**Kick-off: sewer inspection crawler**

A regional water utility is tendering for tethered four-wheel camera crawlers to survey its sewers of 450 to 1,000 mm bore without sending people in. We plan 150 a year.

What the surveyors need:
- Looking straight ahead, the lens must sit within a tenth of the bore of the pipe's axis, at any bore in that range.
- The camera must look square at the wall all round, without ever having to unwind, and go once round a joint in 15 s. It must also carry a 0.5 kg accessory.
- The operator must see the tether when backing up.
- Speed is at least 20 m/min, against 80 N of tether drag on a wet, level floor. Deposits 50 mm deep must pass under the belly.
- If the supply fails, the crawler stays put and the camera doesn't drop. Roots and joints will strike the camera, and the machine must survive that.

Limits:
- 850 mm long with the tether plugged in, and 25 kg, our limit for a one-person lift.
- IP68, under 5 m of sewage at 5 to 30 °C. Sealed spaces must stand 1 bar inside.
- The lifting point takes a 150 N shove at its far end.

It must work with the utility's reels: 120 m of 8 mm aramid-reinforced tether, with four cores of 1.5 mm². The surface unit sends 56 V and trips at 8 A. The crawler runs on 48 V and may draw 300 W. A stuck crawler is winched back by its tether with 1,500 N.

Our shop mills, turns, saws, bends and welds. Regular suppliers cast, forge, mould plastics and rubber, cut sheet, print, cut gears, harden, grind, coat, wind springs and populate circuit boards.

The designer's answer:

**1. What the bore range demands**

With 200 mm tyres on a 260 mm track, the tyre's shoulder meets the wall first. The axles then lie below the pipe's axis by:
- 450 bore: √(225² − 159²) − 94 = 65 mm
- 1,000 bore: √(500² − 153²) − 96 = 380 mm

A tenth of the bore lets a fixed lens stand at most 110 mm above the axles in the small pipe, and asks for at least 280 mm in the large one. No fixed height does both, so the camera needs a lift of at least 170 mm.

**2. Raising the camera without tipping it**

A single arm would tip the head by as much as it swings, and a second drive would have to correct that. I take a parallelogram: two keyed lower arms and two upper bars, 250 mm long and 60 mm apart. From 5 to 62 degrees it rises 250 × (sin 62° − sin 5°) = 199 mm. Folded, it lies over the hull.

- **Torque.** Carrier, head and accessory weigh about 4 kg: 4 × 9.81 × 0.25 ≈ 10 N·m, and the links add under 1. The drive gives 16.
- **Holding.** A one-start worm with a 4.5 degree lead angle and a 40-tooth bronze wheel holds the camera without power. A brake would need current and one more part.
- **Blows.** The wheel sits on a clutch that slips at 18 N·m, so a blow from above folds the lift and spares the teeth.
- **Balance.** A coil spring on a telescopic strut pushes with about 146 N when down. Across the arms that is 146 × sin 16° ≈ 40 N, about the weight of carrier, head and accessory. The strut is also the end stop both ways.

**3. Two motors for four wheels**

A motor for each wheel would be simplest. But a 120 mm motor doesn't fit across the hull's 118 mm room, and lying lengthwise each drive takes 193 mm from its axle. Two in line need 386 mm, and the wheelbase is 315.

So one 73 W gearmotor on each side drives the front axle through an 18:36 bevel pair, and spur gears carry the drive to the rear. An odd number of idlers makes both wheels turn the same way. With three, the gears would be 82 mm over the tips, more than the 80 mm hull. Hence five idlers, and seven gears of 35 teeth, module 1.5. The crawler steers by skidding.

- **Speed.** 10,700 / 135 / 2 = 40 rpm, or 25 m/min.
- **Pull.** 10 N·m a side gives 200 N at the tyres. Grip sets the limit: 24 × 9.81 × 0.5 ≈ 118 N.
- **Teeth.** If one rear wheel takes the 16 N·m peak, the tooth force is 16 / 0.02625 = 610 N. Flank pressure governs: 475 × √(2 × 610 / (8 × 52.5)) ≈ 810 MPa, of some 1,300 for case-hardened 16MnCr5. An idler's pin sees twice that, 1.2 kN.
- **Standing still.** The motors have holding brakes.

**4. Keeping sewage out**

Hull and lift housing are one gas room; carrier, roll barrel, fork and camera are another. Each is filled with nitrogen at 0.6 bar at 20 °C. At 5 °C that is still 1.61 × 278 / 293 − 1.01 = 0.52 bar, above the 0.49 bar of 5 m of water, so a small leak blows outwards. Weather and gauge error can use up those 0.03 bar, so the filling pressure must still be settled. Relief valves open at 1 bar.

Each shaft that leaves the gas runs in two opposed lip seals on a hardened track: one holds gas, the other keeps water out. Flat joints have O-rings. Windows lie on O-rings under rubber cushions, so no pane is glued.

The widest thin wall is the lid's 4 mm skin, 118 mm across: 0.5 × 0.1 × 118² / 4² ≈ 44 MPa at 1 bar, of the 240 at which 6061-T6 yields. Its 18 M4 screws carry under 300 N each.

**5. A head that never unwinds**

Roll passes its wires through a slip ring, so it turns endlessly. Tilt swings only ±110 degrees, and two loose turns of cable do that. Both axes use the same 16 mm gearmotor with a slip clutch. With the accessory's centre 80 mm from the axis, either axis needs 0.5 × 9.81 × 0.08 = 0.4 N·m, plus the camera's own small imbalance and seal drag; roll gives 0.9 and tilt 0.7. Hall switches find the zeros again after a clutch has slipped.

**6. Tether and lifting**

The aramid is potted in an anchor inside the plug's cone, so the contacts carry no pull. The 1,500 N goes through cone, plug body and threaded collar to the boss, and into the hull by four M4 screws at 375 N each; even A2-50 stainless yields only at 1.8 kN.

The tether's loop is 1.4 ohm. At the 6.1 A peak, below the 8 A trip, 56 − 8.5 leaves 47.5 V, and about 290 W reaches the crawler.

A bent flat-bar handle folds back over the hull. At its stop, 150 N acts on a 254 mm lever against pins 18 mm from the pivots: about 1 kN on each pivot. Hence shoulder screws of 12 mm with M8 threads. Tightened to 7 N·m, or about 4.4 kN, their shoulders stay shut up to some 9 N·m of bending, and the shove puts 980 × 0.0066 = 6.5 N·m there. If friction takes a third of the preload, only 6 are left: the screws need more preload, and perhaps stronger steel, before release.

**7. Making 150 a year**

- **Hull, side covers, lid, housings, fork, camera shell:** milled 6061-T6, anodised. They need machined seats and seal faces on most sides, so a casting would still go through nearly every set-up.
- **Bearing carriers, hubs, rims, barrel:** turned 6061-T6.
- **Axles and sealed shafts:** turned 420 stainless, hardened and ground where the lips run.
- **Drive gears:** hobbed 16MnCr5, case-hardened, bores ground.
- **Upper bars, motor plates, hub caps:** laser-cut sheet, with holes finished by drill where needed.
- **Tether plug:** turned 316 stainless, its anchor 303.
- **Bought:** motors, bevel gears, worm wheel, bearings, seals, foam-filled tyres, cameras, lamps, slip ring, valves.

**8. Assembly and service**

1. Fit connector and valve bosses; press in idler pins and dowels.
2. Slide in the axles with their gears and bearings, fit idlers and covers, then press in the seals over a sleeve.
3. Fit bevel gears, motor brackets and main board.
4. Build the lift drive and housing onto the lid. Its leads have loops, so it can stand a hand's width above the hull while they are plugged in.
5. Fit lift base, arms, strut, carrier with head, bars and handle. The head's cable turns loosely round the lift shaft and is tied to the right arm.
6. Bolt on the wheels, fill both rooms, plug in the tether.

A wheel comes off with one M6 bolt. The arms hide some lid screws, so the lift is raised to reach them.

**9. Check against the brief**

| Target | Verdict |
|---|---|
| Lens within a tenth of the bore | Met: 42 mm high in 450 (9 %), 74 mm low in 1,000 (7 %) |
| Look all round, 15 s | Met: endless roll, 10 s a turn, tilt ±110° |
| 0.5 kg accessory | 0.4 of tilt's 0.7 N·m; seal drag to be tested; its mount isn't in the model yet |
| View of the tether | Rear camera and two lamps; the tether lands 22° below the lens's axis, and the lens must be chosen to see it |
| 20 m/min | Met: 25 |
| 80 N drag | Motors meet it; grip to be tested |
| 50 mm deposits | Met: 60 mm under the hull |
| Holds without power | Brakes and worm; worm to be tested under vibration, tilt with the accessory |
| Blows to the camera | Clutch slips at 18 N·m, except from ahead at full height: open, and to be tested |
| 850 mm long | Met: 760 |
| 25 kg | Estimated 24, from a tally by assemblies; to be weighed |
| IP68 at 5 m, 1 bar | To be tested |
| 48 V, 300 W | 47.5 V and 290 W at peak; to be measured |
| 1,500 N on the tether | Screws meet it; potting to be tested |
| 150 N on the handle | Open: 6.5 N·m at each screw's shoulder, of 6 to 9; sideways shove to be worked out |

**Weak spots that stay open**

- The centre of mass lies about 59 mm ahead of the handle's pivot and 108 below it, so the crawler hangs 29 degrees nose down. It then spans about 740 mm with its plug, and must be tipped steeper to pass a 600 mm cover.
- A blow on the lens at full height loads the lift's pivot screws hardest, because the links are then only 28 mm apart. There a blow from ahead meets the strut's end stop, not the clutch. The utility must name the blow, and the screws and the strut's 4 mm stop pin be sized for it, before release.
- The head has no brakes; that its gearheads hold it with the accessory on isn't shown. If they creep when tested, its motors need brakes.

Nobody should lean over an open shaft to tip some 24 kg by hand: the tether, which must bear 1,500 N anyway, pulls the tail up with at most 24 × 9.81 ≈ 235 N. Its bend at the cone nut must be tested under that load before release.

design.py (build123d, millimetres) builds the pieces and their assembly, and ends with product, the parts list, where each made piece names the folder of its shop programs. Its other words: bodies: what moves as one, the first standing still; joins: how the copies of a body hold; joints: a tree, each at 0 in the pose drawn; stops: copies that meet at the end of a range; loops: pins that close a linkage; couples: gears, screws, belts and cables; rolls: how it runs on the floor; springs: their two ends; cables: drawn only; order: each copy with the way it comes from, and how far; show: about six seconds of the product at work; along: threaded on before the wire is fixed; yearly: how many are made in a year; spec: the ratings, loads, sizes and flows of such a product; drives: what moves each axis; tools: tool points with their payload. Part 1 of 5:

FILE: design.py
"""Tethered four-wheel sewer inspection crawler with a parallelogram lift and a roll and tilt camera.

x is to the right, y forward from the hull's rear face, z up from the floor.
"""

from functools import cache
from math import acos, atan, atan2, cos, degrees, hypot, pi, radians, sin, tan

from build123d import *


# ---- Threads, seals and fits
PITCH = {2: 0.4, 2.5: 0.45, 3: 0.5, 4: 0.7, 5: 0.8, 6: 1, 8: 1.25}  # ISO 261, coarse
CLEARANCE = {2: 2.4, 2.5: 2.9, 3: 3.4, 4: 4.5, 5: 5.5, 6: 6.6}  # ISO 273
HEAD_D = {2: 3.8, 2.5: 4.5, 3: 5.5, 4: 7, 5: 8.5, 6: 10}  # ISO 4762
ALLEN_KEY = {2: 1.5, 2.5: 2, 3: 2.5, 4: 3, 5: 4, 6: 5}
GROOVE = {1.5: (2, 1.15), 2: (2.7, 1.5)}  # O-ring cord: width and depth of its groove
DRILL_POINT = tan(radians(20)) / 2  # length of a 140 degree point, by the drill's diameter
LEAD_IN, RAMP = 0.5, 1 / tan(radians(20))  # a chamfer, and the length of a ramp that a seal climbs, by its rise
JOURNAL, SMALL_JOURNAL, SLIP, PLAY, BOND = 0.01, 0.006, 0.03, 0.1, 0.06  # over size in a bearing and a small one, under size in a hub, end play of a pivot, room for glue
B6002, B608, B6802, B6804, B6800, B7000 = (15, 32, 9), (8, 22, 7), (15, 24, 5), (20, 32, 7), (10, 19, 5), (10, 26, 8)  # ISO 15: bore, outside, width
SEAT = 0.02  # the seat of a pressed outer ring is bored N7, and the hole of a pin that only its press holds is reamed, that much under size
SLIDE = 0.02  # where the outer ring is pressed, the shaft is that much under size; where the inner ring is, the seat is H7
DOWEL_SLOT, DOWEL_LEAD_IN = (5, 4.04), 0.3  # of two dowels, one enters a reamed hole and the other a slot that points at it
KEY_W, KEY_FLOOR, KEY_ROOF = 5, 4.5, 9.8  # DIN 6885 on a 15 mm shaft
SMALL_KEY_W, PINION_KEY_FLOOR, PINION_KEY_ROOF, MOTOR_KEY_ROOF = 3, 3.2, 6.4, 5.4  # DIN 6885 on shafts of 10 and 8 mm

# ---- Hull, side covers and lid; heights count from the axles
AXLE_Z, HULL_L, HULL_W, HULL_H = 100, 430, 144, 80
WALL, FLOOR, ROOM_R = 13, 5, 13
MID_Y, SIDE_X, RIM = HULL_L / 2, HULL_W / 2, HULL_H / 2
DECK = -27  # top of the floor's ribs
WALL_POCKET, WALL_POCKET_DEPTH = (34, 52, 7), 8  # between the idlers
BILGES = [(WALL, 39), (49, 169), (179, 300), (352, HULL_L - WALL)]  # pockets between the ribs
COVER_T, GEAR_ROOM_H, GEAR_ROOM_DEPTH, COVER_SEAT = 16, 58, 12, 10
COVER_SCREW_ROW, COVER_SCREW_EDGE, COVER_DOWEL = (-207, -118, -59, 0, 59, 118, 207), 4, 199
COVER_SCREWS = [(y, s * (RIM - COVER_SCREW_EDGE)) for y in COVER_SCREW_ROW for s in (1, -1)] + [(s * (MID_Y - COVER_SCREW_EDGE), 0) for s in (1, -1)]
LID_T, LID_CHAMFER, LID_SEAT, LID_SCREW_EDGE = 13, 7, 5, 5
LID_SIDE_ROW, LID_END_ROW = (-170, -85, -30, 30, 85, 170), (-52, 0, 52)
LID_SCREWS = [(s * (SIDE_X - LID_SCREW_EDGE), MID_Y + y) for y in LID_SIDE_ROW for s in (1, -1)] + [(x, y) for x in LID_END_ROW for y in (LID_SCREW_EDGE, HULL_L - LID_SCREW_EDGE)]
LID_DOWELS = [(s * (SIDE_X - LID_SCREW_EDGE), MID_Y - s * 140) for s in (1, -1)]
HATCH_W, HATCH_Y, LID_POCKETS, LID_SKIN = 54, (36, 194), [(36, 116), (222, HULL_L - WALL)], 4
LID_TOP = AXLE_Z + RIM + LID_T

# ---- Wheel drives
MODULE, GEAR_TEETH, BACKLASH, IDLERS, GEAR_HOLE, GEAR_HOLES_PCD = 1.5, 35, 0.12, 5, 6.5, 33.5
GEAR_D, IDLER_BORE = MODULE * GEAR_TEETH, B608[1] - 0.01  # the seat is ground M6
WHEELBASE = GEAR_D * (IDLERS + 1)
FRONT_Y, REAR_Y = MID_Y + WHEELBASE / 2, MID_Y - WHEELBASE / 2
IDLER_YS = [FRONT_Y - GEAR_D * k for k in range(1, IDLERS + 1)]
AXLE_D, SHIM_T, GEAR_W, IDLER_W, IDLER_AT, COLLAR_T = 15, 1, 10, 8, 2, 2
OUTER_BEARING_AT = SHIM_T + GEAR_W + COLLAR_T  # stations on an axle count from the hull's side
GEAR_KEY, WHEEL_KEY, BEVEL_KEY, PINION_KEY = (6, 10), (50.5, 20), (-19, 18), (30, 16)  # middle and length
WHEEL_BOLT, WHEEL_TAPPED, WHEEL_WASHER = 6, 16, (6.5, 10.8, 1.8)
BEVEL_TEETH, PINION_TEETH, BEVEL_FACE, APEX_X, BEVEL_HUB, PINION_HUB, PINION_BORE = 36, 18, 10, 34, 27, 20, 10
BEVEL_BACK, PINION_BACK, BEVEL_SCREW_AT, PINION_SCREW_AT, PINION_NOSE, PINION_BEARINGS_AT = 28, 40, 20.5, 35, 20, (41, 60)  # from the cones' apex
MOTOR_D, MOTOR_L, MOTOR_PILOT, MOTOR_PCD, MOTOR_RATIO, MOTOR_SHAFT, MOTOR_KEY = 36, 120, 22, 30, 135, (8, 20), (3.5, 15.5)
FLANGE_W, FLANGE_T, FLANGE_PCD, FLANGE_SUNK = 40, 4, 43, 0.2
BRACKET_Y = FRONT_Y - PINION_BEARINGS_AT[1] - B6002[2]
MOTOR_Y = BRACKET_Y - FLANGE_T
BRACKET_W, BRACKET_T, BRACKET_BLOCK, BRACKET_L, BRACKET_SCREWS = 2 * (SIDE_X - WALL - APEX_X) - PLAY, 6, 31, 42.5, [(-19.5, 35.5), (19.5, 35.5)]
CARRIER_D, CARRIER_T, CARRIER_NOSE, CARRIER_L, CARRIER_PCD, CARRIER_ORING = 60, 12, 36, 22, 46, 52.5
AXLE_SEAL, AXLE_SEALS_AT = (15, 26, 7), (8, 15)  # the inner seal keeps the gas in, the outer one the water out
AXLE_TRACK = (COVER_T + AXLE_SEALS_AT[0] - 1, COVER_T + CARRIER_L + 1)
BEVEL_SHIMS = SIDE_X - B6002[2] - APEX_X - BEVEL_BACK  # they take the bevel gear's thrust and set its backlash
MAIN_BOARD, MAIN_BOARD_Y, MAIN_BOARD_HOLES, BOARD_T, STANDOFF_H = (100, 140), 109, (90, 130), 1.6, 6
MAIN_PLUGS = {"tether": (28, -62), "right motor": (26, 52), "left motor": (-26, 52), "head": (0, 38), "lift motor": (0, -62), "lift sensor": (42, -26),
              "rear camera": (-36, -42), "right lamp": (12, -62), "left lamp": (-24, -62)}
MODEM, MODEM_AT, MODEM_ROWS, MODEM_H = (36, 28), (-28, -14), 30, 8.5
MODEM_PINS, STRIP_PITCH = (6, 8), 2.54  # its two strips differ, so that it goes in one way only
MODEM_STRIPS = [(s * MODEM_ROWS / 2, (pins - max(MODEM_PINS)) * STRIP_PITCH / 2) for s, pins in zip((-1, 1), MODEM_PINS)]

# ---- Wheels
TYRE_D, TYRE_W, TRACK, LUGS, TREAD_DEPTH, CROWN_R = 200, 64, 260, 36, 3.5, 75
TREAD_ROWS = [(1, 12, 6.5), (16, 29, 6)]  # from, to, and degrees of each lug
BEAD_D, BEAD_W, RIM_D, RIM_T, WEB_T = 102, 22, 118, 3, 4  # 4 inch bead seat
RIM_W, RIM_KNURL = BEAD_W - 2.5, (1, 14)  # the flanges squeeze the bead by a ninth of its width, and the seat is knurled between these stations
HUB_D, HUB_L, HUB_FLANGE, HUB_FLANGE_T, RIM_PCD, RIM_SCREWS, WEB_HOLE, WEB_PCD = 30, 19, 58, 9, 47, 6, 16, 75
HUB_SKIRT, SKIRT_GAP = (41, 9), 0.5  # the skirt runs over the carrier's nose and keeps grit off the seal
AXLE_END = TRACK / 2 + WEB_T - SIDE_X

# ---- Tether coupling and gas valve; stations count backwards from the hull
PORT_Z, TETHER_X, VALVE_X, TETHER_D = -5, 35, -37, 8
BOSS_D, BOSS_L, NECK_L, BOSS_ORING, PLUG_D, INSERT_D, INSERT_L = 50, 22, 16, 38, 24, 16, 12
BOSS_SPIGOT, BOSS_SCREWS = 20, (15, 26)  # screwed on from inside the hull
PLUG_PIN, PLUG_PIN_R, PLUG_FLANGE_D, SPANNER_HOLE = (3, 16), 14.5, 34, (4, 6)  # the pin keys the plug to the boss; a hook spanner tightens the cone
PLUG_PIN_HOLE, COLLAR_THREAD = 3.3, 8.5  # the nose enters 22 from home, the pin 12, and only then the collar's thread
PLUG_WAIST, SOCKET_WELL = (19, -19, -7.5), 4  # the O-rings close in the last 5 mm; the air goes into the nose's waist and the well round the pins
COLLAR_D, COLLAR_L, CONE_L, CONE_NUT_D, CONE_NUT_L, CONE_NUT_THREAD = 44, 24, 47, 22, 9, 7
PLUG_AT = BOSS_L + NECK_L
PLUG_NOSE, PLUG_FLANGE_T, PLUG_STEM, PLUG_TAIL = 22, 4, 9, 23
CONE_AT, ANCHOR_L, CONE_ORING, CONE_MOUTH, CONE_NUT_GAP = PLUG_AT + PLUG_STEM, 14, 20, 3.5, 0.5
CONE_THREAD, CONE_STUB, CONE_NUT_MOUTH, CONE_NUT_ROOM = PLUG_TAIL - PLUG_STEM + 1.5, (CONE_L + 1.5, CONE_L + 5.5), 1.5, 8
VALVE_D, VALVE_T, VALVE_NECK, VALVE_ORING, VALVE_CAP_D, VALVE_CAP_L, VALVE_CAP_ROOM = 24, 4, 10, 16, 18, 23, 21.5
VALVE_FLATS, VALVE_STEM = 21, 20  # a jam nut locks the stem inside the hull

# ---- Lift housing and rear camera; heights count from the lid
HOUSING_W, HOUSING_Y, HOUSING_H, HOUSING_CHAMFER = 98, (15, 215), 68, 4
HOUSING_SIDE, HOUSING_END, CEILING, VAULT = 7, 14, 54, 62
HOUSING_MID = sum(HOUSING_Y) / 2
HOUSING_SCREWS = [(x, y) for x in (-38, 0, 38) for y in (HOUSING_Y[0] + 9, HOUSING_Y[1] - 9)]
HOUSING_DOWELS = [(10, HOUSING_Y[0] + 9), (-10, HOUSING_Y[1] - 9)]
NOTCH_W, NOTCH_L, NOTCH_DEPTH = 40, 11, 5
WINDOW_Z, REAR_WINDOW, WINDOW_BEVEL, SIDE_BEVEL, REAR_LAMP_X, LENS_HOLE = 30, (74, 26), 1.2, 2.5, 26, 16
BEZEL_T, GLASS_T, GLASS_LAP, BEZEL_SEAT, REAR_BEZEL, REAR_BEZEL_Z = 6, 3, 10, 3, (97, 58), 29.5
CUSHION_T, CUSHION_W = 1.5, 3  # a flat rubber ring beds each pane on its O-ring, and takes up the 0.2 by which glass is thicker or thinner
GLASS_SEAT = GLASS_T + 0.8 * CUSHION_T
REAR_BEZEL_SCREWS = [(sx * x, sz * z) for x, z in ((45, 21), (20, 25.5)) for sx in (1, -1) for sz in (1, -1)]
LAMP_D, LAMP_L, STAR_T, STAR_NOTCH_PCD, WIRE_HOLE = 20, 11, 1.6, 17, 2.5
CAMERA_Y, CAMERA_T, CAMERA_W, CAMERA_HOLES, HANGER_SCREWS = 31, 9, 32, 28, [(-31, 36), (31, 36)]
GLAND_X, RELIEF_X, GLAND_Z = 18, -20, 19
SADDLE, LID_SADDLE, ARM_SADDLES, HEAD_CABLE_D = (9, 16, 4), (55, 205), (55, 125), 6  # saddles hold the head's cable on the lid and the right arm

# ---- Lift
LIFT_Y, LIFT_Z, LINK_GAP, LINK_L, LIFT_ANGLE, LIFT_TRAVEL = 150, 185, 60, 250, 5, 57
TIP_Y, TIP_Z = LIFT_Y + LINK_L * cos(radians(LIFT_ANGLE)), LIFT_Z + LINK_L * sin(radians(LIFT_ANGLE))
LINK_T, LINK_H, BUSH_D, BUSH_FLANGE, PIVOT_D, PIVOT_HEAD = 8, 18, 10, 1, 8, (16, 5)
PIVOT_SPIGOT, PIVOT_THREAD, PIVOT_TAPPED, PIVOT_PLAY = 2.5, 10.5, 12, 0.5  # the shoulder reaches into its seat, and so keeps shear off the thread
LINK_BUSH, HANDLE_BUSH = (PIVOT_D, BUSH_D, 15), (12, 14, 20)  # bore, outside and flange
HANDLE_SPIGOT, HANDLE_THREAD = 1.5, 8
ARM_X, ARM_T, ARM_HUB, ARM_TAIL, ARM_EAR, CLAMP_Y, CLAMP_SLIT, CRANK_Y = 60, 12, 26, 22, 8, -17, 1.5, (165, 225)
LIFT_BOSS_D, LIFT_BOSS_X, LIFT_BEARING_X, LIFT_SEAL = 32, 59.5, 43.5, (15, 24, 5)  # two seals at each end, as on the axles
BASE_Y, BASE_T, BLOCK_W, BLOCK_Y, BLOCK_H = (106, HOUSING_Y[1]), 6, 32, (122, 166), 33
BASE_Z = LID_TOP + HOUSING_H
BASE_SCREWS = [(0, 113), (-25, 133), (25, 133), (-20, 203), (20, 203)]
HANDLE_Y, HANDLE_Z, HANDLE_L, HANDLE_H, HANDLE_BEND, HANDLE_ANGLE = 187, 242, 258, 20, 15, 3
EAR_X, EAR_T, EAR_Y, EAR_H, REST_L, STOP_PIN, STOP_PIN_D = 40, 13, (177, BASE_Y[1]), 31, 10, (22, 3), 6  # the stop pin lies ahead of and above the pivot
HANDLE_X = EAR_X + PLAY + BUSH_FLANGE
REST_H = round(HANDLE_Z - BASE_Z + (HANDLE_Y - BASE_Y[0] - REST_L) * tan(radians(HANDLE_ANGLE)) - HANDLE_H / 2 / cos(radians(HANDLE_ANGLE)), 2)
HANDLE_TRAVEL = 90 - HANDLE_ANGLE + degrees(acos((HANDLE_H + STOP_PIN_D) / 2 / hypot(*STOP_PIN)) - atan2(STOP_PIN[1], STOP_PIN[0]))
STRUT_Y, STRUT_Z, STRUT_SET, STRUT_EYE, STRUT_GAP, STRUT_PIN, STRUT_LUG = 228, 207, 16, 14, 15, 6, (7, 8)  # lug: thickness and reach round the pin
STRUT_SCREW_X = (STRUT_GAP + STRUT_LUG[0]) / 2
STRUT_L = hypot(TIP_Y - STRUT_SET - STRUT_Y, TIP_Z + LINK_GAP - STRUT_Z)
STRUT_ANGLE = degrees(atan2(TIP_Z + LINK_GAP - STRUT_Z, TIP_Y - STRUT_SET - STRUT_Y))
TUBE_SEAT, ROD_SEAT, TUBE_L, ROD_L, ROD_D, GUIDE_D = 16, 19, 138, 141, 10, 16
SPRING_D, SPRING_WIRE, SPRING_COILS, SPRING_FREE = 23, 2.3, 23, 236
SPRING_WASHER, STRUT_GROOVE = (15, 24, 2.5), 13.4  # the spring goes on over the tube's eye, and a circlip keeps its washer
STRUT_CLIP_AT = TUBE_SEAT - SPRING_WASHER[2] - 1.1
SPRING_L = round(STRUT_L - TUBE_SEAT - ROD_SEAT, 1)
TOP_ANGLE = radians(LIFT_ANGLE + LIFT_TRAVEL)
STRUT_STROKE = hypot(LIFT_Y + LINK_L * cos(TOP_ANGLE) - STRUT_SET - STRUT_Y, LIFT_Z + LINK_GAP + LINK_L * sin(TOP_ANGLE) - STRUT_Z) - STRUT_L
# The strut stops the lift a degree beyond each end of its range: the rod on the tube's floor, and the rod's cross pin at the end of the tube's slot
ROD_PIN, ROD_PIN_AT, SLOT_W, TUBE_FLOOR = 4, 6 - ROD_L, 4.4, 24
TUBE_SLOT = (TUBE_FLOOR + 4, round(STRUT_L + ROD_PIN_AT + STRUT_STROKE + 1.5))

# ---- Lift drive
WORM_MODULE, WORM_D, WHEEL_TEETH, WHEEL_W, WHEEL_D, CLUTCH_D, CLUTCH_PIN, CLUTCH_PIN_X = 1.25, 16, 40, 12, 54, 25, 5, -14
WORM_LEAD, WORM_HELIX = pi * WORM_MODULE, degrees(atan(WORM_MODULE / WORM_D))
WORM_Z = LIFT_Z - (WORM_D + WORM_MODULE * WHEEL_TEETH) / 2
WORM_HALF, WORM_BEARING_AT, WORM_SCREW_AT, WORM_FLANGE_AT = 12, 22, -19, -35  # stations count from under the lift shaft
WORM_BRACKET_W, WORM_BRACKET_H, WORM_WINDOW, WORM_WINGS, WING_T, WORM_EARS, WORM_PLATE_T, WORM_PLATE_SCREWS = 50, 33, 28, 76, 7, 39, 2, 35
WORM_END, WORM_SHIM, LIFT_MOTOR_L, LIFT_MOTOR_PILOT, LIFT_MOTOR_SHAFT = WORM_BEARING_AT + B7000[2], (18, 25, 1), 70, 14, (6, 20)
WORM_FRONT = WORM_END + WORM_SHIM[2]
WING_SCREWS = [(x, y) for x in (-32.5, 32.5) for y in (-23, 23)]
ENCODER_X, SENSOR_SCREWS, SENSOR_SEAT = 21, (-8, 8), 14
CLUTCH_THREAD, DISC_SPRING, DISC_SPRING_H, CLUTCH_NUT_T = 22, (22.4, 45, 2.5), 3.1, 6  # the nut sets the spring to about 4.5 kN, and the clutch to 18 N m

# ---- Head carrier; its origin is on its back, level with the arms' front pivots
CARRIER_SET, BOX_W, BOX_Z, PLATE_T, BOX_T = 13, 136, (-45, 79), 6, 36
BOX_Y, BOX_FRONT = TIP_Y + CARRIER_SET, PLATE_T + BOX_T
BOX_ROOM, BOX_WALL, BROW_Z, BROW_SET = (116, 112), 14, 46, 6  # above the head the front is set back
BOX_MID, PLATE_RIM = sum(BOX_Z) / 2, 12  # the plate is a tray: its rim keeps the two edges without screws flat on the seal
BOX_JOINT = PLATE_T + PLATE_RIM
EDGE_SCREW_X = BOX_W / 2 - 3.5
PLATE_SCREWS = [(s * EDGE_SCREW_X, z) for s in (1, -1) for z in (-38, -2, 34, 70)]
LUG_X, LUG_T = 50, 12
CLEVIS_Z, CLEVIS_BACK, CLEVIS_SCREWS, CLEVIS_ROOF = (-12, 15), 24, (-6.5, 7.5), 10
ELBOW_X, ELBOW_Z, ELBOW_THREAD, ELBOW_H, ELBOW_L = 35, 23, 16, 31, 28  # behind the right bar; the plug's outlet lies ELBOW_H off the plate
HEAD_VALVE, HEAD_RELIEF = (-31, 33), (-27, 13)
FRONT_LAMP, FRONT_WINDOW_D, FRONT_ORING, FRONT_BEZEL = (52, 29), 28, 22.5, (35, 90)  # two lamps on each side of the head
FRONT_LAMPS = [(sx * FRONT_LAMP[0], sz * FRONT_LAMP[1]) for sx in (1, -1) for sz in (1, -1)]
FRONT_BEZEL_SCREWS = [(x, s * z) for x, z in ((38.5, 40.5), (62, 10)) for s in (1, -1)]
HEAD_BOARD, HEAD_BOARD_Z, HEAD_BOARD_HOLES = (92, 56), 43, (80, 46)
HEAD_PLUG_XS, LAMP_PLUG_YS = {"slip ring": -25, "roll home": -9, "roll motor": 5, "hull": 24}, (-2, 10)  # along the board's lower edge, and up its sides
UPRIGHT_PLUG_Y = -23  # the two sockets over the slip ring stand upright and open towards the plate

# ---- Camera head. Box, barrel, fork and camera are one room for the gas
BARREL_D, BARREL_L, BARREL_FLANGE, BARREL_SPIGOT, BARREL_ORING, BARREL_LUG_W = 76, 75, (84, 8), (73, 2), 77, 10
BARREL_Y = BOX_Y + BOX_FRONT - BARREL_SPIGOT[1]
BARREL_SCREWS = [(s * x, y) for x, y in ((22.5, 19.5), (18, -24)) for s in (1, -1)]  # uneven, so that the head fits one way only
BRIDGE_SPAN, BRIDGE_T, BRIDGE_AT, SLIP_RING_SIZE, SLIP_RING_FLANGE, SLIP_RING_SCREWS, ROTOR, ROTOR_BUSH_L = 56, 3, -18, (12.5, 28), (24, 2), 19, (5, 7), 5
FINE_MODULE, FINE_BACKLASH, FINE_W, HEAD_PINION_TEETH, ROLL_TEETH, TILT_TEETH = 0.8, 0.08, 4, 18, 48, 40
ROLL_CENTRES, TILT_CENTRES = (FINE_MODULE * (HEAD_PINION_TEETH + teeth) / 2 for teeth in (ROLL_TEETH, TILT_TEETH))
SMALL_MOTOR, SMALL_SHAFT, SMALL_MOTOR_HOLES, MOTOR_PLATE, MOTOR_PLATE_HOLES, PINION_SCREW_OUT = (16, 64), 13, 11, (33, 12, 3), 25, 6.5
ROLL_BEARING_AT, ROLL_SEAL, ROLL_BORE, ROLL_FLANGE, ROLL_PCD, ROLL_ORING, ROLL_SCREW_AT, ROLL_FLAT = BARREL_L - 17, (24, 32, 4), 15, (44, 4), 35, 20, -5, 9.2
ROLL_CLIP_AT = -SMALL_SHAFT - 0.2  # the gear's set screw takes the end play out, and the circlip backs it up
FORK_Y, FORK_W, FORK_H, FORK_GAP, FORK_BASE, TILT_MOTOR_AT, FORK_WIRE_AT = BARREL_Y + BARREL_L + 1, 92, 52, 57, 34.5, 23, 9.8
TILT_AT = TILT_MOTOR_AT + TILT_CENTRES + FINE_MODULE * TILT_TEETH
TILT_Y, TILT_RANGE, TILT_SEAL = FORK_Y + TILT_AT, 110, (10, 14, 3)
FORK_FLOOR_X, TILT_MOTOR_X, FORK_ROOM_H, FORK_COVER_T = 41, 32.5, 35, 3
FORK_SCREWS = [(y, s * 23) for y in (5, 41, TILT_AT) for s in (1, -1)]
SHELL_W, SHELL_H, SHELL_Y, SHELL_ROOM, SHELL_BACK, FIN_YS = 56, 58, (-27, 36), (38, 46, 8.5), 10, range(8, 38, 6)
SOCKET_ROOM, SOCKET_ROOM_DEPTH = (20, 24, 8.5), 6.5  # for the zoom camera's plug, behind its left half
TRUNNION_SCREW_X, TRUNNION_FLAT, TRUNNION_BORE, ZOOM_SCREWS = 25, 4.2, 4, [(7, -10), (7, 10)]
# Each trunnion's O-ring is laid into a gland in the shell beforehand, and meets only the ramp of the trunnion's nose. The seat, which has the flat, is thinner than the tilt seals' lips
TRUNNION_SEAT, TRUNNION_NOSE, TRUNNION_GLAND_X, TRUNNION_LEAD_IN = 9.5, 6.2, (20, 22.4), 0.3
TRUNNION_GLAND = TRUNNION_NOSE + 2 * GROOVE[1.5][1]
HOME_AT, TILT_HOME_AT, HOME_SENSOR, HOME_MAGNET, HOME_WALL = (-15.5, 0), -23, (4, 12), (3, 2), 2  # where roll and tilt find their zeros, beyond their clutches
HOME_SENSOR_AT = -SMALL_SHAFT - 2.5 - HOME_SENSOR[1]  # its tip stands 1 behind the roll circlip and its lugs
CHEEK_PLUG, CHEEK_PLUG_AT, LED_PLUG, LED_PLUG_AT = (13, 12, 3.6), (39.5, 10), (10, 5, 3.4), SHELL_Y[1] - 13
LENS_BEZEL_T, LENS_BEZEL_SEAT, LENS_ROOM, LENS_OPENING = 8, 5, (28, 4), 24  # the zoom camera's nose reaches into the bezel
LENS_WINDOW_D, LENS_ORING, LED_WINDOW_D, LED_ORING, HEAD_LED = 32, 26.5, 14, 9, (7, 6)
LENS_BEZEL_SCREWS = [(sx * 24.5, sz * 9.5) for sx in (1, -1) for sz in (1, -1)]
LENS_FRAME_SCREWS = [spot for s in (1, -1) for spot in ((s * 21, 0), (0, s * 22))]
HEAD_LEDS = [(sx * 15.5, sz * 19) for sx in (1, -1) for sz in (1, -1)]

UP, DOWN, RIGHT, LEFT, AHEAD, BACK = (0, 0, 1), (0, 0, -1), (1, 0, 0), (-1, 0, 0), (0, 1, 0), (0, -1, 0)
STANDING, HANGING = (Align.CENTER, Align.CENTER, Align.MIN), (Align.CENTER, Align.CENTER, Align.MAX)


# ---------------------------------------------------------------- Features


def section(*corners):
    """Half section of a turned piece from (diameter, z) corners; a third number chamfers that corner."""
    spots, points = [Vector(c[0] / 2, c[1]) for c in corners], []
    for k, corner in enumerate(corners):
        beside = (spots[k - 1], spots[(k + 1) % len(spots)])
        points += [spots[k] + (p - spots[k]).normalized() * corner[2] for p in beside] if len(corner) > 2 else [spots[k]]
    with BuildSketch(Plane.XZ) as sketch:
        Polygon(*points, align=None)
    return sketch.sketch


def block(xs, ys, zs, mode=Mode.ADD):
    """A box between two values on each axis."""
    with Locations((sum(xs) / 2, sum(ys) / 2, sum(zs) / 2)):
        Box(abs(xs[1] - xs[0]), abs(ys[1] - ys[0]), abs(zs[1] - zs[0]), mode=mode)


def both(width):
    return -width / 2, width / 2


def circle_of(pcd, count, start=0):
    return [(pcd / 2 * cos(a), pcd / 2 * sin(a)) for a in (radians(start + 360 * k / count) for k in range(count))]


def corners_of(width, height):
    return [(x, y) for x in both(width) for y in both(height)]


def sink(points, out, *corners):
    """Holes of one section, in a face that looks towards out."""
    with BuildPart() as tool:
        revolve(section((0, 0), *corners), Axis.Z)
    with Locations(*[Plane(p, z_dir=out) for p in points]):
        add(tool.part, mode=Mode.SUBTRACT)


def drilled(points, out, d, depth):
    sink(points, out, (d, 0), (d, -depth), (0, -depth))


def pocket(points, out, d, depth):
    """A blind hole that ends in the drill's point."""
    sink(points, out, (d, 0), (d, -depth), (0, -depth - d * DRILL_POINT))


def bored(points, out, *steps):
    """A stepped bore from (diameter, depth) pairs, with a lead-in at its mouth."""
    corners, top = [(steps[0][0] + 2 * LEAD_IN, 0)], LEAD_IN
    for d, depth in steps:
        corners, top = corners + [(d, -top), (d, -depth)], depth
    sink(points, out, *corners, (0, -top))


def seat_for(bearing):
    """For a pressed outer ring."""
    return bearing[1] - SEAT, bearing[2]


def blind(d, depth, core, beyond):
    """Corners of a hole that is tapped or reamed to depth, and drilled beyond."""
    return (d, -depth), (core, -depth), (core, -depth - beyond), (0, -depth - beyond - core * DRILL_POINT)


def tapped(points, out, d, depth):
    sink(points, out, (d, 0), *blind(d, depth, round(d - PITCH[d], 1), 3 * PITCH[d]))


def reamed(points, out, d, depth):
    sink(points, out, (d + 0.6, 0), (d, -0.3), *blind(d, depth, round(d - 0.2, 1), 1))


def dowel_seats(hole, slot, out, depth):
    """The reamed hole places the piece on two 4 mm dowels; the slot clocks it, whatever their distance."""
    reamed([hole], out, 4, depth)
    with BuildPart() as tool:
        extrude(outline(*stadium(*DOWEL_SLOT)), -depth)
        extrude(outline(*stadium(*DOWEL_SLOT), DOWEL_LEAD_IN), dir=DOWN, amount=DOWEL_LEAD_IN, taper=45)
    with Locations(Plane(slot, Vector(hole) - Vector(slot), out)):
        add(tool.part, mode=Mode.SUBTRACT)


def pivot_seat(points, out, through):
    """The spigot's bore and the thread of a pivot screw."""
    thread = ((6, -PIVOT_TAPPED), (0, -PIVOT_TAPPED)) if through else blind(6, PIVOT_TAPPED, 5, 2.5)
    sink(points, out, (PIVOT_D + 0.6, 0), (PIVOT_D, -0.3), (PIVOT_D, -PIVOT_SPIGOT), (6, -PIVOT_SPIGOT), *thread)


def glass_seats(points, d):
    """In the back of a bezel: room for a round pane and its cushion, and the opening in front of them."""
    drilled(points, DOWN, d + 2 * PLAY, GLASS_SEAT)
    drilled(points, DOWN, d - 2 * CUSHION_W, BEZEL_T)


def countersunk(points, out, d, depth, below=0):
    """For ISO 10642 screws, whose heads lie that far below the face."""
    head = 2.24 * d + 2 * below
    sink(points, out, (head, 0), (CLEARANCE[d], (CLEARANCE[d] - head) / 2), (CLEARANCE[d], -depth), (0, -depth))


def notches(plane, points, size, d, centre=(0, 0)):
    """Counterbores for cap screws that run out through the nearest edge of a plate of that size."""
    width = HEAD_D[d] + 1
    with BuildSketch(plane) as sketch:
        for x, y in points:
            dx, dy = x - centre[0], y - centre[1]
            sideways = size[0] / 2 - abs(dx) < size[1] / 2 - abs(dy)
            way = Vector(dx / abs(dx), 0) if sideways else Vector(0, dy / abs(dy))
            with Locations(Vector(x, y) + way * width):
                SlotCenterToCenter(2 * width, width, rotation=0 if sideways else 90)
    return sketch.sketch


def outline(width, height, radius, grow=0):
    """A rounded rectangle, a slot or a circle, grown all round."""
    with BuildSketch() as sketch:
        if 2 * radius < min(width, height):
            RectangleRounded(width + 2 * grow, height + 2 * grow, radius + grow)
        elif width > height:
            SlotOverall(width + 2 * grow, height + 2 * grow)
        else:
            Circle(radius + grow)
    return sketch.sketch


def stadium(length, width):
    return length, width, width / 2


def seal_groove(plane, room, cord):
    """An O-ring groove in the plane, 1 mm outside the room (width, height, corner radius) that it seals."""
    width, depth = GROOVE[cord]
    with BuildSketch(plane) as sketch:
        add(outline(*room, 1 + width))
        add(outline(*room, 1), mode=Mode.SUBTRACT)
    extrude(sketch.sketch, -depth, mode=Mode.SUBTRACT)


def inside_of(bore, cord):
    """The round room that an O-ring of that bore seals."""
    d = bore + cord - GROOVE[cord][0] - 2
    return stadium(d, d)


def keyway(z, length, floor, width=KEY_W):
    """A key's seat in a shaft along z, on its +x side."""
    with BuildSketch(Plane.YZ.offset(floor)) as seat:
        with Locations((0, z)):
            SlotOverall(length, width, rotation=90)
    extrude(seat.sketch, KEY_W, mode=Mode.SUBTRACT)


def half_tooth(module, teeth, backlash, r):
    """Half the angle that an involute tooth fills at radius r, for a pressure angle of 20 degrees."""
    pitch_r = module * teeth / 2
    lean = acos(min(pitch_r * cos(radians(20)) / r, 1))
    return (pi * module / 2 - backlash) / (2 * pitch_r) + tan(radians(20)) - radians(20) - tan(lean) + lean


def gear_outline(module, teeth, backlash):
    """A spur gear with a tooth on +x."""
    pitch_r = module * teeth / 2
    tip, root = pitch_r + module, pitch_r - 1.25 * module
    foot = max(pitch_r * cos(radians(20)), root + 0.4 * module)
    flank = [(r, half_tooth(module, teeth, backlash, r)) for r in (foot, (foot + tip) / 2, tip)]
    heel = (root, flank[0][1] + 0.2 * module / root)
    with BuildSketch() as sketch:
        with BuildLine():
            for k in range(teeth):
                def at(r, angle):
                    return r * cos(2 * pi * k / teeth + angle), r * sin(2 * pi * k / teeth + angle)
                for s in (-1, 1):
                    Line(at(heel[0], s * heel[1]), at(foot, s * flank[0][1]))
                    ThreePointArc(*[at(r, s * angle) for r, angle in flank])
                ThreePointArc(at(tip, -flank[2][1]), at(tip, 0), at(tip, flank[2][1]))
                Line(at(*heel), at(root, 2 * pi / teeth - heel[1]))
        make_face()
    return sketch.sketch


HULL_ROOM = (HULL_W - 2 * WALL, HULL_L - 2 * WALL, ROOM_R)
GEAR_ROOM = stadium(WHEELBASE + GEAR_ROOM_H, GEAR_ROOM_H)
HOUSING_ROOM = (HOUSING_W - 2 * HOUSING_SIDE, HOUSING_Y[1] - HOUSING_Y[0] - 2 * HOUSING_END, 10)
HOUSING_FOOT = (HOUSING_ROOM[0] + 2, HOUSING_Y[1] - HOUSING_Y[0] - 12, 2)
FORK_ROOM, FORK_ROOM_AT = (TILT_AT + FORK_ROOM_H / 2 - 5, FORK_ROOM_H, 9), (TILT_AT + FORK_ROOM_H / 2 + 5) / 2


# ---------------------------------------------------------------- Hull and wheel drives


@cache
def make_hull():
    with BuildPart() as hull:
        block(both(HULL_W), (0, HULL_L), both(HULL_H))
        rim = Plane((0, MID_Y, RIM))
        extrude(rim * outline(*HULL_ROOM), DECK - RIM, mode=Mode.SUBTRACT)
        for y0, y1 in BILGES:
            extrude(Plane((0, (y0 + y1) / 2, DECK)) * outline(HULL_ROOM[0], y1 - y0, ROOM_R), FLOOR - RIM - DECK, mode=Mode.SUBTRACT)
        block(both(2 * APEX_X), (BRACKET_Y + BRACKET_L, BRACKET_Y + BRACKET_L + 4), (DECK, DECK + 3))  # stop for the motor brackets
        seal_groove(rim, HULL_ROOM, 2)
        tapped([(x, y, RIM) for x, y in LID_SCREWS], UP, 4, 8.5)
        reamed([(x, y, RIM) for x, y in LID_DOWELS], UP, 4, 6)
        tapped([(s * APEX_X + x, BRACKET_Y + y, DECK) for s in (1, -1) for x, y in BRACKET_SCREWS], UP, 4, 7.5)
        tapped([(x, MAIN_BOARD_Y + y, DECK) for x, y in corners_of(*MAIN_BOARD_HOLES)], UP, 3, 6)
        for s in (1, -1):
            x, out = s * SIDE_X, (s, 0, 0)
            bored([(x, y, 0) for y in (FRONT_Y, REAR_Y)], out, B6002[1:], (BEVEL_HUB + 1, WALL + 1))
            bored([(x, y, 0) for y in IDLER_YS], out, (B608[0], WALL))
            for y in IDLER_YS[1:]:
                extrude(Plane((x, y + GEAR_D / 2, 0), AHEAD, out) * outline(*WALL_POCKET), -WALL_POCKET_DEPTH, mode=Mode.SUBTRACT)
            tapped([(x, MID_Y + y, z) for y, z in COVER_SCREWS], out, 4, 7.5)
            reamed([(x, MID_Y + y, 0) for y in both(2 * COVER_DOWEL)], out, 4, 7)
        bored([(TETHER_X, 0, PORT_Z)], BACK, (BOSS_SPIGOT, WALL + 2))
        drilled([(TETHER_X + x, 0, PORT_Z + z) for x, z in corners_of(*BOSS_SCREWS)], BACK, CLEARANCE[4], WALL + 2)
        drilled([(VALVE_X, 0, PORT_Z)], BACK, 12, WALL + 2)
        for x, ring in ((TETHER_X, BOSS_ORING), (VALVE_X, VALVE_ORING)):
            seal_groove(Plane((x, 0, PORT_Z), z_dir=BACK), inside_of(ring, 1.5), 1.5)
    return hull.part


@cache
def make_side_cover():
    inner, outer = Plane((0, 0, 0), RIGHT, DOWN), Plane.XY.offset(COVER_T)
    axles = both(WHEELBASE)
    with BuildPart() as cover:
        Box(HULL_L, HULL_H, COVER_T, align=STANDING)
        extrude(outline(*GEAR_ROOM), GEAR_ROOM_DEPTH, mode=Mode.SUBTRACT)
        with Locations(*[(y - MID_Y, 0, GEAR_ROOM_DEPTH) for y in IDLER_YS]):  # pads that keep the idlers on their pins
            Cylinder(6, GEAR_ROOM_DEPTH - IDLER_AT - IDLER_W - PLAY, align=HANGING)
        seal_groove(inner, GEAR_ROOM, 2)
        extrude(notches(outer, COVER_SCREWS, (HULL_L, HULL_H), 4), COVER_SEAT - COVER_T, mode=Mode.SUBTRACT)
        drilled([(x, y, 0) for x, y in COVER_SCREWS], DOWN, CLEARANCE[4], COVER_T)
        dowel_seats(*[(x, 0, 0) for x in both(2 * COVER_DOWEL)], DOWN, 6)
        bored([(x, 0, COVER_T) for x in axles], UP, (CARRIER_NOSE, COVER_T - GEAR_ROOM_DEPTH))
        for x in axles:
            countersunk([(x + u, v, GEAR_ROOM_DEPTH) for u, v in circle_of(CARRIER_PCD, 4, 45)], DOWN, 4, COVER_T)
            seal_groove(Plane((x, 0, COVER_T)), inside_of(CARRIER_ORING, 1.5), 1.5)
    return cover.part


@cache
def make_lid():
    with BuildPart() as lid:
        block(both(HULL_W), (0, HULL_L), (0, LID_T))
        chamfer(lid.edges().group_by(Axis.Z)[-1], LID_CHAMFER)
        extrude(notches(Plane.XY.offset(LID_SEAT), LID_SCREWS, (HULL_W, HULL_L), 4, (0, MID_Y)), LID_T, mode=Mode.SUBTRACT)
        drilled([(x, y, 0) for x, y in LID_SCREWS], DOWN, CLEARANCE[4], LID_T)
        for y0, y1 in LID_POCKETS:
            extrude(Plane((0, (y0 + y1) / 2, 0)) * outline(HULL_ROOM[0], y1 - y0, ROOM_R), LID_T - LID_SKIN, mode=Mode.SUBTRACT)
        extrude(Plane((0, sum(HATCH_Y) / 2, 0)) * outline(HATCH_W, HATCH_Y[1] - HATCH_Y[0], 9), LID_T, mode=Mode.SUBTRACT)
        drilled([(x, y, 0) for x, y in HOUSING_SCREWS], DOWN, CLEARANCE[4], LID_T)
        reamed([(x, y, LID_T) for x, y in HOUSING_DOWELS], UP, 4, 7)
        dowel_seats(*[(x, y, 0) for x, y in LID_DOWELS], DOWN, 4.5)
        tapped([(x, LIFT_Y + y, LID_T) for x, y in WING_SCREWS], UP, 4, 7)
        tapped([(*LID_SADDLE, LID_T)], UP, 3, 6)
    return lid.part


@cache
def make_bearing_carrier():
    face = OUTER_BEARING_AT - COVER_T
    bore, seat, spigot = B6002[1], face + B6002[2], CARRIER_NOSE - SLIP
    with BuildPart() as carrier:
        revolve(section((bore, face, 0.4), (spigot, face, LEAD_IN), (spigot, 0), (CARRIER_D, 0), (CARRIER_D, CARRIER_T, 2), (CARRIER_NOSE, CARRIER_T), (CARRIER_NOSE, CARRIER_L, 1),
                        (AXLE_SEAL[1], CARRIER_L, LEAD_IN), (AXLE_SEAL[1], AXLE_SEALS_AT[0]), (23, AXLE_SEALS_AT[0]), (23, seat), (bore, seat)), Axis.Z)
        tapped([(x, y, 0) for x, y in circle_of(CARRIER_PCD, 4, 45)], DOWN, 4, 7.2)
    return carrier.part


def axle(inner_end, keys):
    """Both kinds of axle; the stub axle ends at its inner bearing. The seals' track is hardened."""
    tight, slip, collar = AXLE_D + JOURNAL, AXLE_D - SLIP, SHIM_T + GEAR_W
    inner, outer = -B6002[2], OUTER_BEARING_AT + B6002[2]
    with BuildPart() as shaft:
        revolve(section((0, inner_end), (slip, inner_end, LEAD_IN), (slip, inner), (tight, inner), (tight, collar), (20, collar), (20, OUTER_BEARING_AT), (tight, OUTER_BEARING_AT),
                        (tight, outer), (slip, outer), (slip, AXLE_END, 0.8), (0, AXLE_END)), Axis.Z)
        tapped([(0, 0, AXLE_END)], UP, WHEEL_BOLT, WHEEL_TAPPED)
        for key in (WHEEL_KEY, *keys):
            keyway(*key, KEY_FLOOR)
    return shaft.part


@cache
def make_drive_axle():
    return axle(BEVEL_KEY[0] - BEVEL_KEY[1] / 2 - 2, (GEAR_KEY, BEVEL_KEY))


@cache
def make_stub_axle():
    return axle(-B6002[2] - 1.5, (GEAR_KEY,))


def hub_bore(z0, z1):
    """A 15 mm bore with its lead-ins and its keyway on +x."""
    mouth = AXLE_D + 2 * LEAD_IN
    revolve(section((0, z0), (mouth, z0), (AXLE_D, z0 + LEAD_IN), (AXLE_D, z1 - LEAD_IN), (mouth, z1), (0, z1)), Axis.Z, mode=Mode.SUBTRACT)
    block((0, KEY_ROOF), both(KEY_W), (z0, z1), Mode.SUBTRACT)  # corner radii of 0.25 left off


@cache
def make_axle_gear():
    with BuildPart() as gear:
        extrude(gear_outline(MODULE, GEAR_TEETH, BACKLASH), GEAR_W)
        hub_bore(0, GEAR_W)
        drilled([(x, y, 0) for x, y in circle_of(GEAR_HOLES_PCD, 6, 30)], DOWN, GEAR_HOLE, GEAR_W)
    return gear.part


@cache
def make_idler_gear():
    with BuildPart() as gear:
        extrude(gear_outline(MODULE, GEAR_TEETH, BACKLASH), IDLER_W)
        bored([(0, 0, 0)], DOWN, (IDLER_BORE, B608[2]), (19, IDLER_W))
        drilled([(x, y, 0) for x, y in circle_of(GEAR_HOLES_PCD, 6, 30)], DOWN, GEAR_HOLE, IDLER_W)
    return gear.part


@cache
def make_idler_pin():
    end, press, seat = IDLER_AT + B608[2], B608[0] + 0.03, B608[0] + SMALL_JOURNAL
    with BuildPart() as pin:
        revolve(section((0, 1 - WALL), (press, 1 - WALL, LEAD_IN), (press, 0), (12, 0), (12, IDLER_AT), (seat, IDLER_AT), (seat, end, LEAD_IN), (0, end)), Axis.Z)
    return pin.part


@cache
def make_motor_bracket():
    """It holds the pinion's two bearings between its lip and the motor's flange; its origin is on their axis, at its back."""
    seat = PINION_BEARINGS_AT[1] + B6002[2] - PINION_BEARINGS_AT[0] + PLAY
    with BuildPart() as bracket:
        with BuildSketch(Plane.XZ) as upright:
            flank = [(BRACKET_W / 2, DECK), (BRACKET_W / 2, DECK + BRACKET_T), (FLANGE_W / 2, FLANGE_W / 2)]
            Polygon(*flank, *[(-x, z) for x, z in reversed(flank)], align=None)
            fillet(upright.vertices().group_by(Axis.Y)[-1], 4)
        extrude(amount=-BRACKET_BLOCK)
        block(both(BRACKET_W), (BRACKET_BLOCK, BRACKET_L), (DECK, DECK + BRACKET_T))
        bored([(0, 0, 0)], BACK, (B6002[1], seat), (B6002[1] - 5, BRACKET_BLOCK))
        tapped([(x, 0, z) for x, z in circle_of(FLANGE_PCD, 4, 45)], BACK, 3, 7)
        drilled([(x, y, DECK) for x, y in BRACKET_SCREWS], DOWN, CLEARANCE[4], BRACKET_T)
    return bracket.part


@cache
def make_motor_flange():
    """Its origin is the motor's face. The motor centres itself by its shaft before the flange is tightened."""
    with BuildPart() as flange:
        extrude(outline(FLANGE_W, FLANGE_W, 4), FLANGE_T)
        drilled([(0, 0, 0)], DOWN, MOTOR_PILOT + 2 * PLAY, FLANGE_T)
        countersunk([(x, y, FLANGE_T) for x, y in circle_of(MOTOR_PCD, 4, 45)], UP, 3, FLANGE_T, FLANGE_SUNK)
        drilled([(x, y, 0) for x, y in circle_of(FLANGE_PCD, 4, 45)], DOWN, CLEARANCE[3], FLANGE_T)
    return flange.part


PINION_COLLAR, PINION_END, PINION_SOCKET, PINION_SLOT, RUN_OUT = 19, PINION_BEARINGS_AT[1] + B6002[2] + 1, 18, 13, 4


@cache
def make_pinion_shaft():
    """Its origin is the apex of the pinion's cone. The motor's shaft is keyed into its hollow end, and gives it torque only."""
    nose, tight, collar = PINION_BORE - SLIP, B6002[0] + JOURNAL, (PINION_BEARINGS_AT[0] + B6002[2], PINION_BEARINGS_AT[1])
    with BuildPart() as shaft:
        revolve(section((0, PINION_NOSE), (nose, PINION_NOSE, LEAD_IN), (nose, PINION_BACK), (tight, PINION_BACK, LEAD_IN), (tight, collar[0]), (PINION_COLLAR, collar[0]),
                        (PINION_COLLAR, collar[1]), (tight, collar[1]), (tight, PINION_END, LEAD_IN), (0, PINION_END)), Axis.Z)
        keyway(*PINION_KEY, PINION_KEY_FLOOR, SMALL_KEY_W)
        reamed([(0, 0, PINION_END)], UP, MOTOR_SHAFT[0], PINION_SOCKET)
        block((0, MOTOR_KEY_ROOF), both(SMALL_KEY_W), (PINION_END - PINION_SLOT, PINION_END), Mode.SUBTRACT)
        drilled([(PINION_COLLAR / 2, 0, PINION_END - PINION_SLOT - 1)], RIGHT, RUN_OUT, PINION_COLLAR / 2)  # the broach runs out into it
    return shaft.part


def circuit_board(size, holes):
    extrude(outline(*size, 3), BOARD_T)
    drilled([(x, y, BOARD_T) for x, y in corners_of(*holes)], UP, 3.2, BOARD_T)


@cache
def make_main_board():
    with BuildPart() as board:
        circuit_board(MAIN_BOARD, MAIN_BOARD_HOLES)
    return board.part


# ---------------------------------------------------------------- Wheels; z = 0 is the tyre's middle


@cache
def make_wheel_hub():
    back, end, spigot = -WEB_T - HUB_FLANGE_T, WEB_T - 0.2, HUB_D - 0.05
    hem, mouth = -HUB_L - HUB_SKIRT[1], CARRIER_NOSE + 2 * SKIRT_GAP
    with BuildPart() as hub:
        revolve(section((0, -HUB_L), (mouth, -HUB_L), (mouth, hem, LEAD_IN), (HUB_SKIRT[0], hem, LEAD_IN), (HUB_SKIRT[0], back), (HUB_FLANGE, back, 1), (HUB_FLANGE, -WEB_T),
                        (spigot, -WEB_T), (spigot, end, LEAD_IN), (0, end)), Axis.Z)
        hub_bore(-HUB_L, end)
        drilled([(x, y, -WEB_T) for x, y in circle_of(RIM_PCD, RIM_SCREWS)], UP, 5, HUB_FLANGE_T)
    return hub.part

@cache
def make_rim_half():
    dish, top = BEAD_D - 2 * RIM_T, RIM_W + RIM_T
    with BuildPart() as rim:
        revolve(section((HUB_D, 0, LEAD_IN), (BEAD_D, 0, LEAD_IN), (BEAD_D, RIM_W), (RIM_D, RIM_W, 0.8), (RIM_D, top, 0.8), (dish, top, 2), (dish, WEB_T, 2), (HUB_D, WEB_T, LEAD_IN)), Axis.Z)
        drilled([(x, y, WEB_T) for x, y in circle_of(RIM_PCD, RIM_SCREWS)], UP, CLEARANCE[5], WEB_T)
        drilled([(x, y, WEB_T) for x, y in circle_of(WEB_PCD, RIM_SCREWS, 30)], UP, WEB_HOLE, WEB_T)
    return rim.part


@cache
def make_hub_cap():
    with BuildPart() as cap:
        with BuildSketch():
            Circle(HUB_FLANGE / 2)
            Circle(CLEARANCE[WHEEL_BOLT] / 2, mode=Mode.SUBTRACT)
            with PolarLocations(RIM_PCD / 2, RIM_SCREWS):
                Circle(CLEARANCE[5] / 2, mode=Mode.SUBTRACT)
        extrude(amount=WEB_T)
    return cap.part


@cache
def make_tyre():
    """Bought: foam-filled, with two staggered rows of lugs on the crown and a row over each shoulder. Its bead is drawn free."""
    def crown(z, sunk=0):
        return TYRE_D / 2 - CROWN_R + (CROWN_R ** 2 - z ** 2) ** 0.5 - sunk, z
    shoulder, belly, bead = TREAD_ROWS[1][1], (TYRE_D + RIM_D) / 4, BEAD_D / 2 - 1.2  # the bead is stretched onto the rim
    with BuildPart() as tyre:
        with BuildSketch(Plane.XZ):
            with BuildLine():
                Line((bead, -BEAD_W), (bead, BEAD_W))
                for s in (1, -1):
                    Line((bead, s * BEAD_W), (RIM_D / 2, s * BEAD_W))
                    ThreePointArc((RIM_D / 2, s * BEAD_W), (belly, s * (TYRE_W / 2 - 1)), crown(s * (shoulder - 2), TREAD_DEPTH))
                ThreePointArc(*[crown(z, TREAD_DEPTH) for z in (2 - shoulder, 0, shoulder - 2)])
            make_face()
        revolve(axis=Axis.Z)
        lugs = []
        for row, (z0, z1, angle) in enumerate(TREAD_ROWS):
            for s in (1, -1):
                skirt = [(belly + 7, s * TYRE_W / 2), (belly + 3, s * TYRE_W / 2), (belly + 2, s * shoulder)] if row else [crown(s * z1, 2 * TREAD_DEPTH)]
                with BuildPart(mode=Mode.PRIVATE) as lug:
                    with BuildSketch(Plane.XZ):
                        with BuildLine():
                            ThreePointArc(*[crown(s * z) for z in (z0, (z0 + z1) / 2, z1)])
                            Polyline(crown(s * z1), *skirt, crown(s * z0, 2 * TREAD_DEPTH), crown(s * z0))
                        make_face()
                    revolve(axis=Axis.Z, revolution_arc=angle)
                stagger = (row + (s < 0)) % 2 / 2
                lugs += [Rot(0, 0, (k + stagger) * 360 / LUGS - angle / 2) * lug.part for k in range(LUGS)]
        add(lugs)
    return tyre.part


# ---------------------------------------------------------------- Tether coupling and gas valve; z points backwards


def ring_groove(d, z, cord):
    """Corners of an O-ring groove that starts at z in a diameter d."""
    width, depth = GROOVE[cord]
    return (d, z), (d - 2 * depth, z), (d - 2 * depth, z + width), (d, z + width)


@cache
def make_connector_boss():
    seat, spigot = PLUG_AT - PLUG_NOSE - 0.5, BOSS_SPIGOT - 0.05
    mouth, well = [(PLUG_D + 0.8, PLUG_AT), (PLUG_D, PLUG_AT - 0.4 * RAMP)], seat - SOCKET_WELL
    with BuildPart() as boss:
        revolve(section((12, -WALL, 1), (spigot, -WALL, LEAD_IN), (spigot, 0), (BOSS_D, 0), (BOSS_D, BOSS_L, 1), (33.6, BOSS_L), (33.6, BOSS_L + 3), (36, BOSS_L + 3), (36, PLUG_AT, 1),
                        *mouth, (PLUG_D, well), (INSERT_D, well, 0.3), (INSERT_D, seat - INSERT_L), (12, seat - INSERT_L)), Axis.Z)
        tapped([(x, y, 0) for x, y in corners_of(*BOSS_SCREWS)], DOWN, 4, 8.5)
        pocket([(0, PLUG_PIN_R, PLUG_AT)], UP, PLUG_PIN_HOLE, PLUG_PIN[1] - PLUG_FLANGE_T + 0.7)
    return boss.part


PLUG_RINGS_AT, PLUG_PILOT = (-6.2, -3.2), 25


@cache
def make_plug_body():
    nose, stem, (waist, front, back) = PLUG_D - 0.06, PLUG_PILOT - 0.2, PLUG_WAIST
    with BuildPart() as body:
        revolve(section((INSERT_D, -PLUG_NOSE, 0.3), (nose, -PLUG_NOSE, 0.8), (nose, front), (waist, front), (waist, back), (nose, back),
                        *ring_groove(nose, PLUG_RINGS_AT[0], 1.5), *ring_groove(nose, PLUG_RINGS_AT[1], 1.5), (nose, 0), (PLUG_FLANGE_D, 0),
                        (PLUG_FLANGE_D, PLUG_FLANGE_T), (stem, PLUG_FLANGE_T), (stem, PLUG_STEM), (CONE_ORING, PLUG_STEM), (CONE_ORING, PLUG_STEM + 3), (22, PLUG_STEM + 3), (22, PLUG_TAIL, 1),
                        (12, PLUG_TAIL), (12, INSERT_L - PLUG_NOSE), (INSERT_D, INSERT_L - PLUG_NOSE)), Axis.Z)
        drilled([(0, PLUG_PIN_R, 0)], DOWN, PLUG_PIN[0] - SEAT, PLUG_FLANGE_T)
    return body.part


@cache
def make_plug_collar():
    """Its origin is at the end of the boss's neck. Its plain mouth slides over the boss's thread until the plug's pin has found its hole."""
    front, back = 0.5 - NECK_L, COLLAR_L + 0.5 - NECK_L
    with BuildPart() as collar:
        revolve(section((36.6, front, 0.3), (COLLAR_D, front, LEAD_IN), (COLLAR_D, back, 1), (PLUG_PILOT, back), (PLUG_PILOT, PLUG_FLANGE_T, 0.4), (34.5, PLUG_FLANGE_T), (34.5, 0.5), (36, 0.5),
                        (36, -COLLAR_THREAD), (36.6, -COLLAR_THREAD)), Axis.Z)
    return collar.part


@cache
def make_plug_cone():
    thread, seat, bore, mouth = CONE_THREAD, PLUG_TAIL - PLUG_STEM + ANCHOR_L + PLAY, TETHER_D + 0.5, CONE_ORING + 2.4
    with BuildPart() as cone:
        revolve(section((mouth, 0, LEAD_IN), (COLLAR_D - 2, 0), (COLLAR_D - 2, 2), (18, CONE_L), (12.4, CONE_L), (12.4, CONE_STUB[0]), (14, CONE_STUB[0]), (14, CONE_STUB[1], 0.6),
                        (bore, CONE_STUB[1]), (bore, seat), (17, seat), (17, thread + 3.5), (20.5, thread + 3.5), (20.5, thread), (22, thread), (22, CONE_MOUTH), (mouth, CONE_MOUTH)), Axis.Z)
        drilled([(0, 1 - COLLAR_D / 2, SPANNER_HOLE[1])], BACK, SPANNER_HOLE[0], SPANNER_HOLE[1])
    return cone.part


@cache
def make_cable_anchor():
    """The tether's aramid is spread and potted in its taper."""
    with BuildPart() as anchor:
        revolve(section((13, 0), (16.9, 0, 0.3), (16.9, ANCHOR_L, LEAD_IN), (TETHER_D + 0.5, ANCHOR_L), (TETHER_D + 0.5, ANCHOR_L - 3)), Axis.Z)
    return anchor.part


@cache
def make_cone_nut():
    bore = TETHER_D + 0.5
    with BuildPart() as nut:
        revolve(section((14, CONE_NUT_MOUTH), (15, CONE_NUT_MOUTH), (15, 0), (CONE_NUT_D, 0, 0.8), (CONE_NUT_D, CONE_NUT_L, 1.5), (bore, CONE_NUT_L, 0.4), (bore, CONE_NUT_ROOM), (13, CONE_NUT_ROOM), (13, CONE_NUT_THREAD), (14, CONE_NUT_THREAD)), Axis.Z)
    return nut.part


@cache
def make_valve_boss():
    top = VALVE_T + VALVE_NECK
    with BuildPart() as boss:
        revolve(section((3, -VALVE_STEM), (12, -VALVE_STEM, 0.7), (12, -2), (10.4, -2), (10.4, 0), (VALVE_D, 0), (VALVE_D, VALVE_T, 0.8), (12.4, VALVE_T), (12.4, VALVE_T + 2), (14, VALVE_T + 2), (14, top, 0.7),
                        (6, top), (6, top - 7), (5, top - 7), (5, top - 10), (3, top - 10.4)), Axis.Z)
        for s in (1, -1):
            block((s * VALVE_FLATS / 2, s * VALVE_D), both(VALVE_D), (0, VALVE_T), Mode.SUBTRACT)
    return boss.part


@cache
def make_valve_cap():
    with BuildPart() as cap:
        revolve(section((14, 0, 0.3), (VALVE_CAP_D, 0, 0.4), (VALVE_CAP_D, VALVE_CAP_L, 1.5), (0, VALVE_CAP_L), (0, VALVE_CAP_ROOM), (13, VALVE_CAP_ROOM), (13, VALVE_NECK + 1), (14, VALVE_NECK + 1)), Axis.Z)
    return cap.part


# ---------------------------------------------------------------- Lift housing and rear camera


def lamp_holes(x, z):
    """The wires of a lamp at x, z come through two notches of its board, on the side towards z = 0."""
    return [(x + u, z - v * z / abs(z)) for u, v in circle_of(STAR_NOTCH_PCD, 6, 60)[:2]]


def lamp_pockets(points, out, through):
    drilled(points, out, LAMP_D + 0.2, LAMP_L + 0.2)
    drilled([(u, y, w) for x, y, z in points for u, w in lamp_holes(x, z)], out, WIRE_HOLE, through)
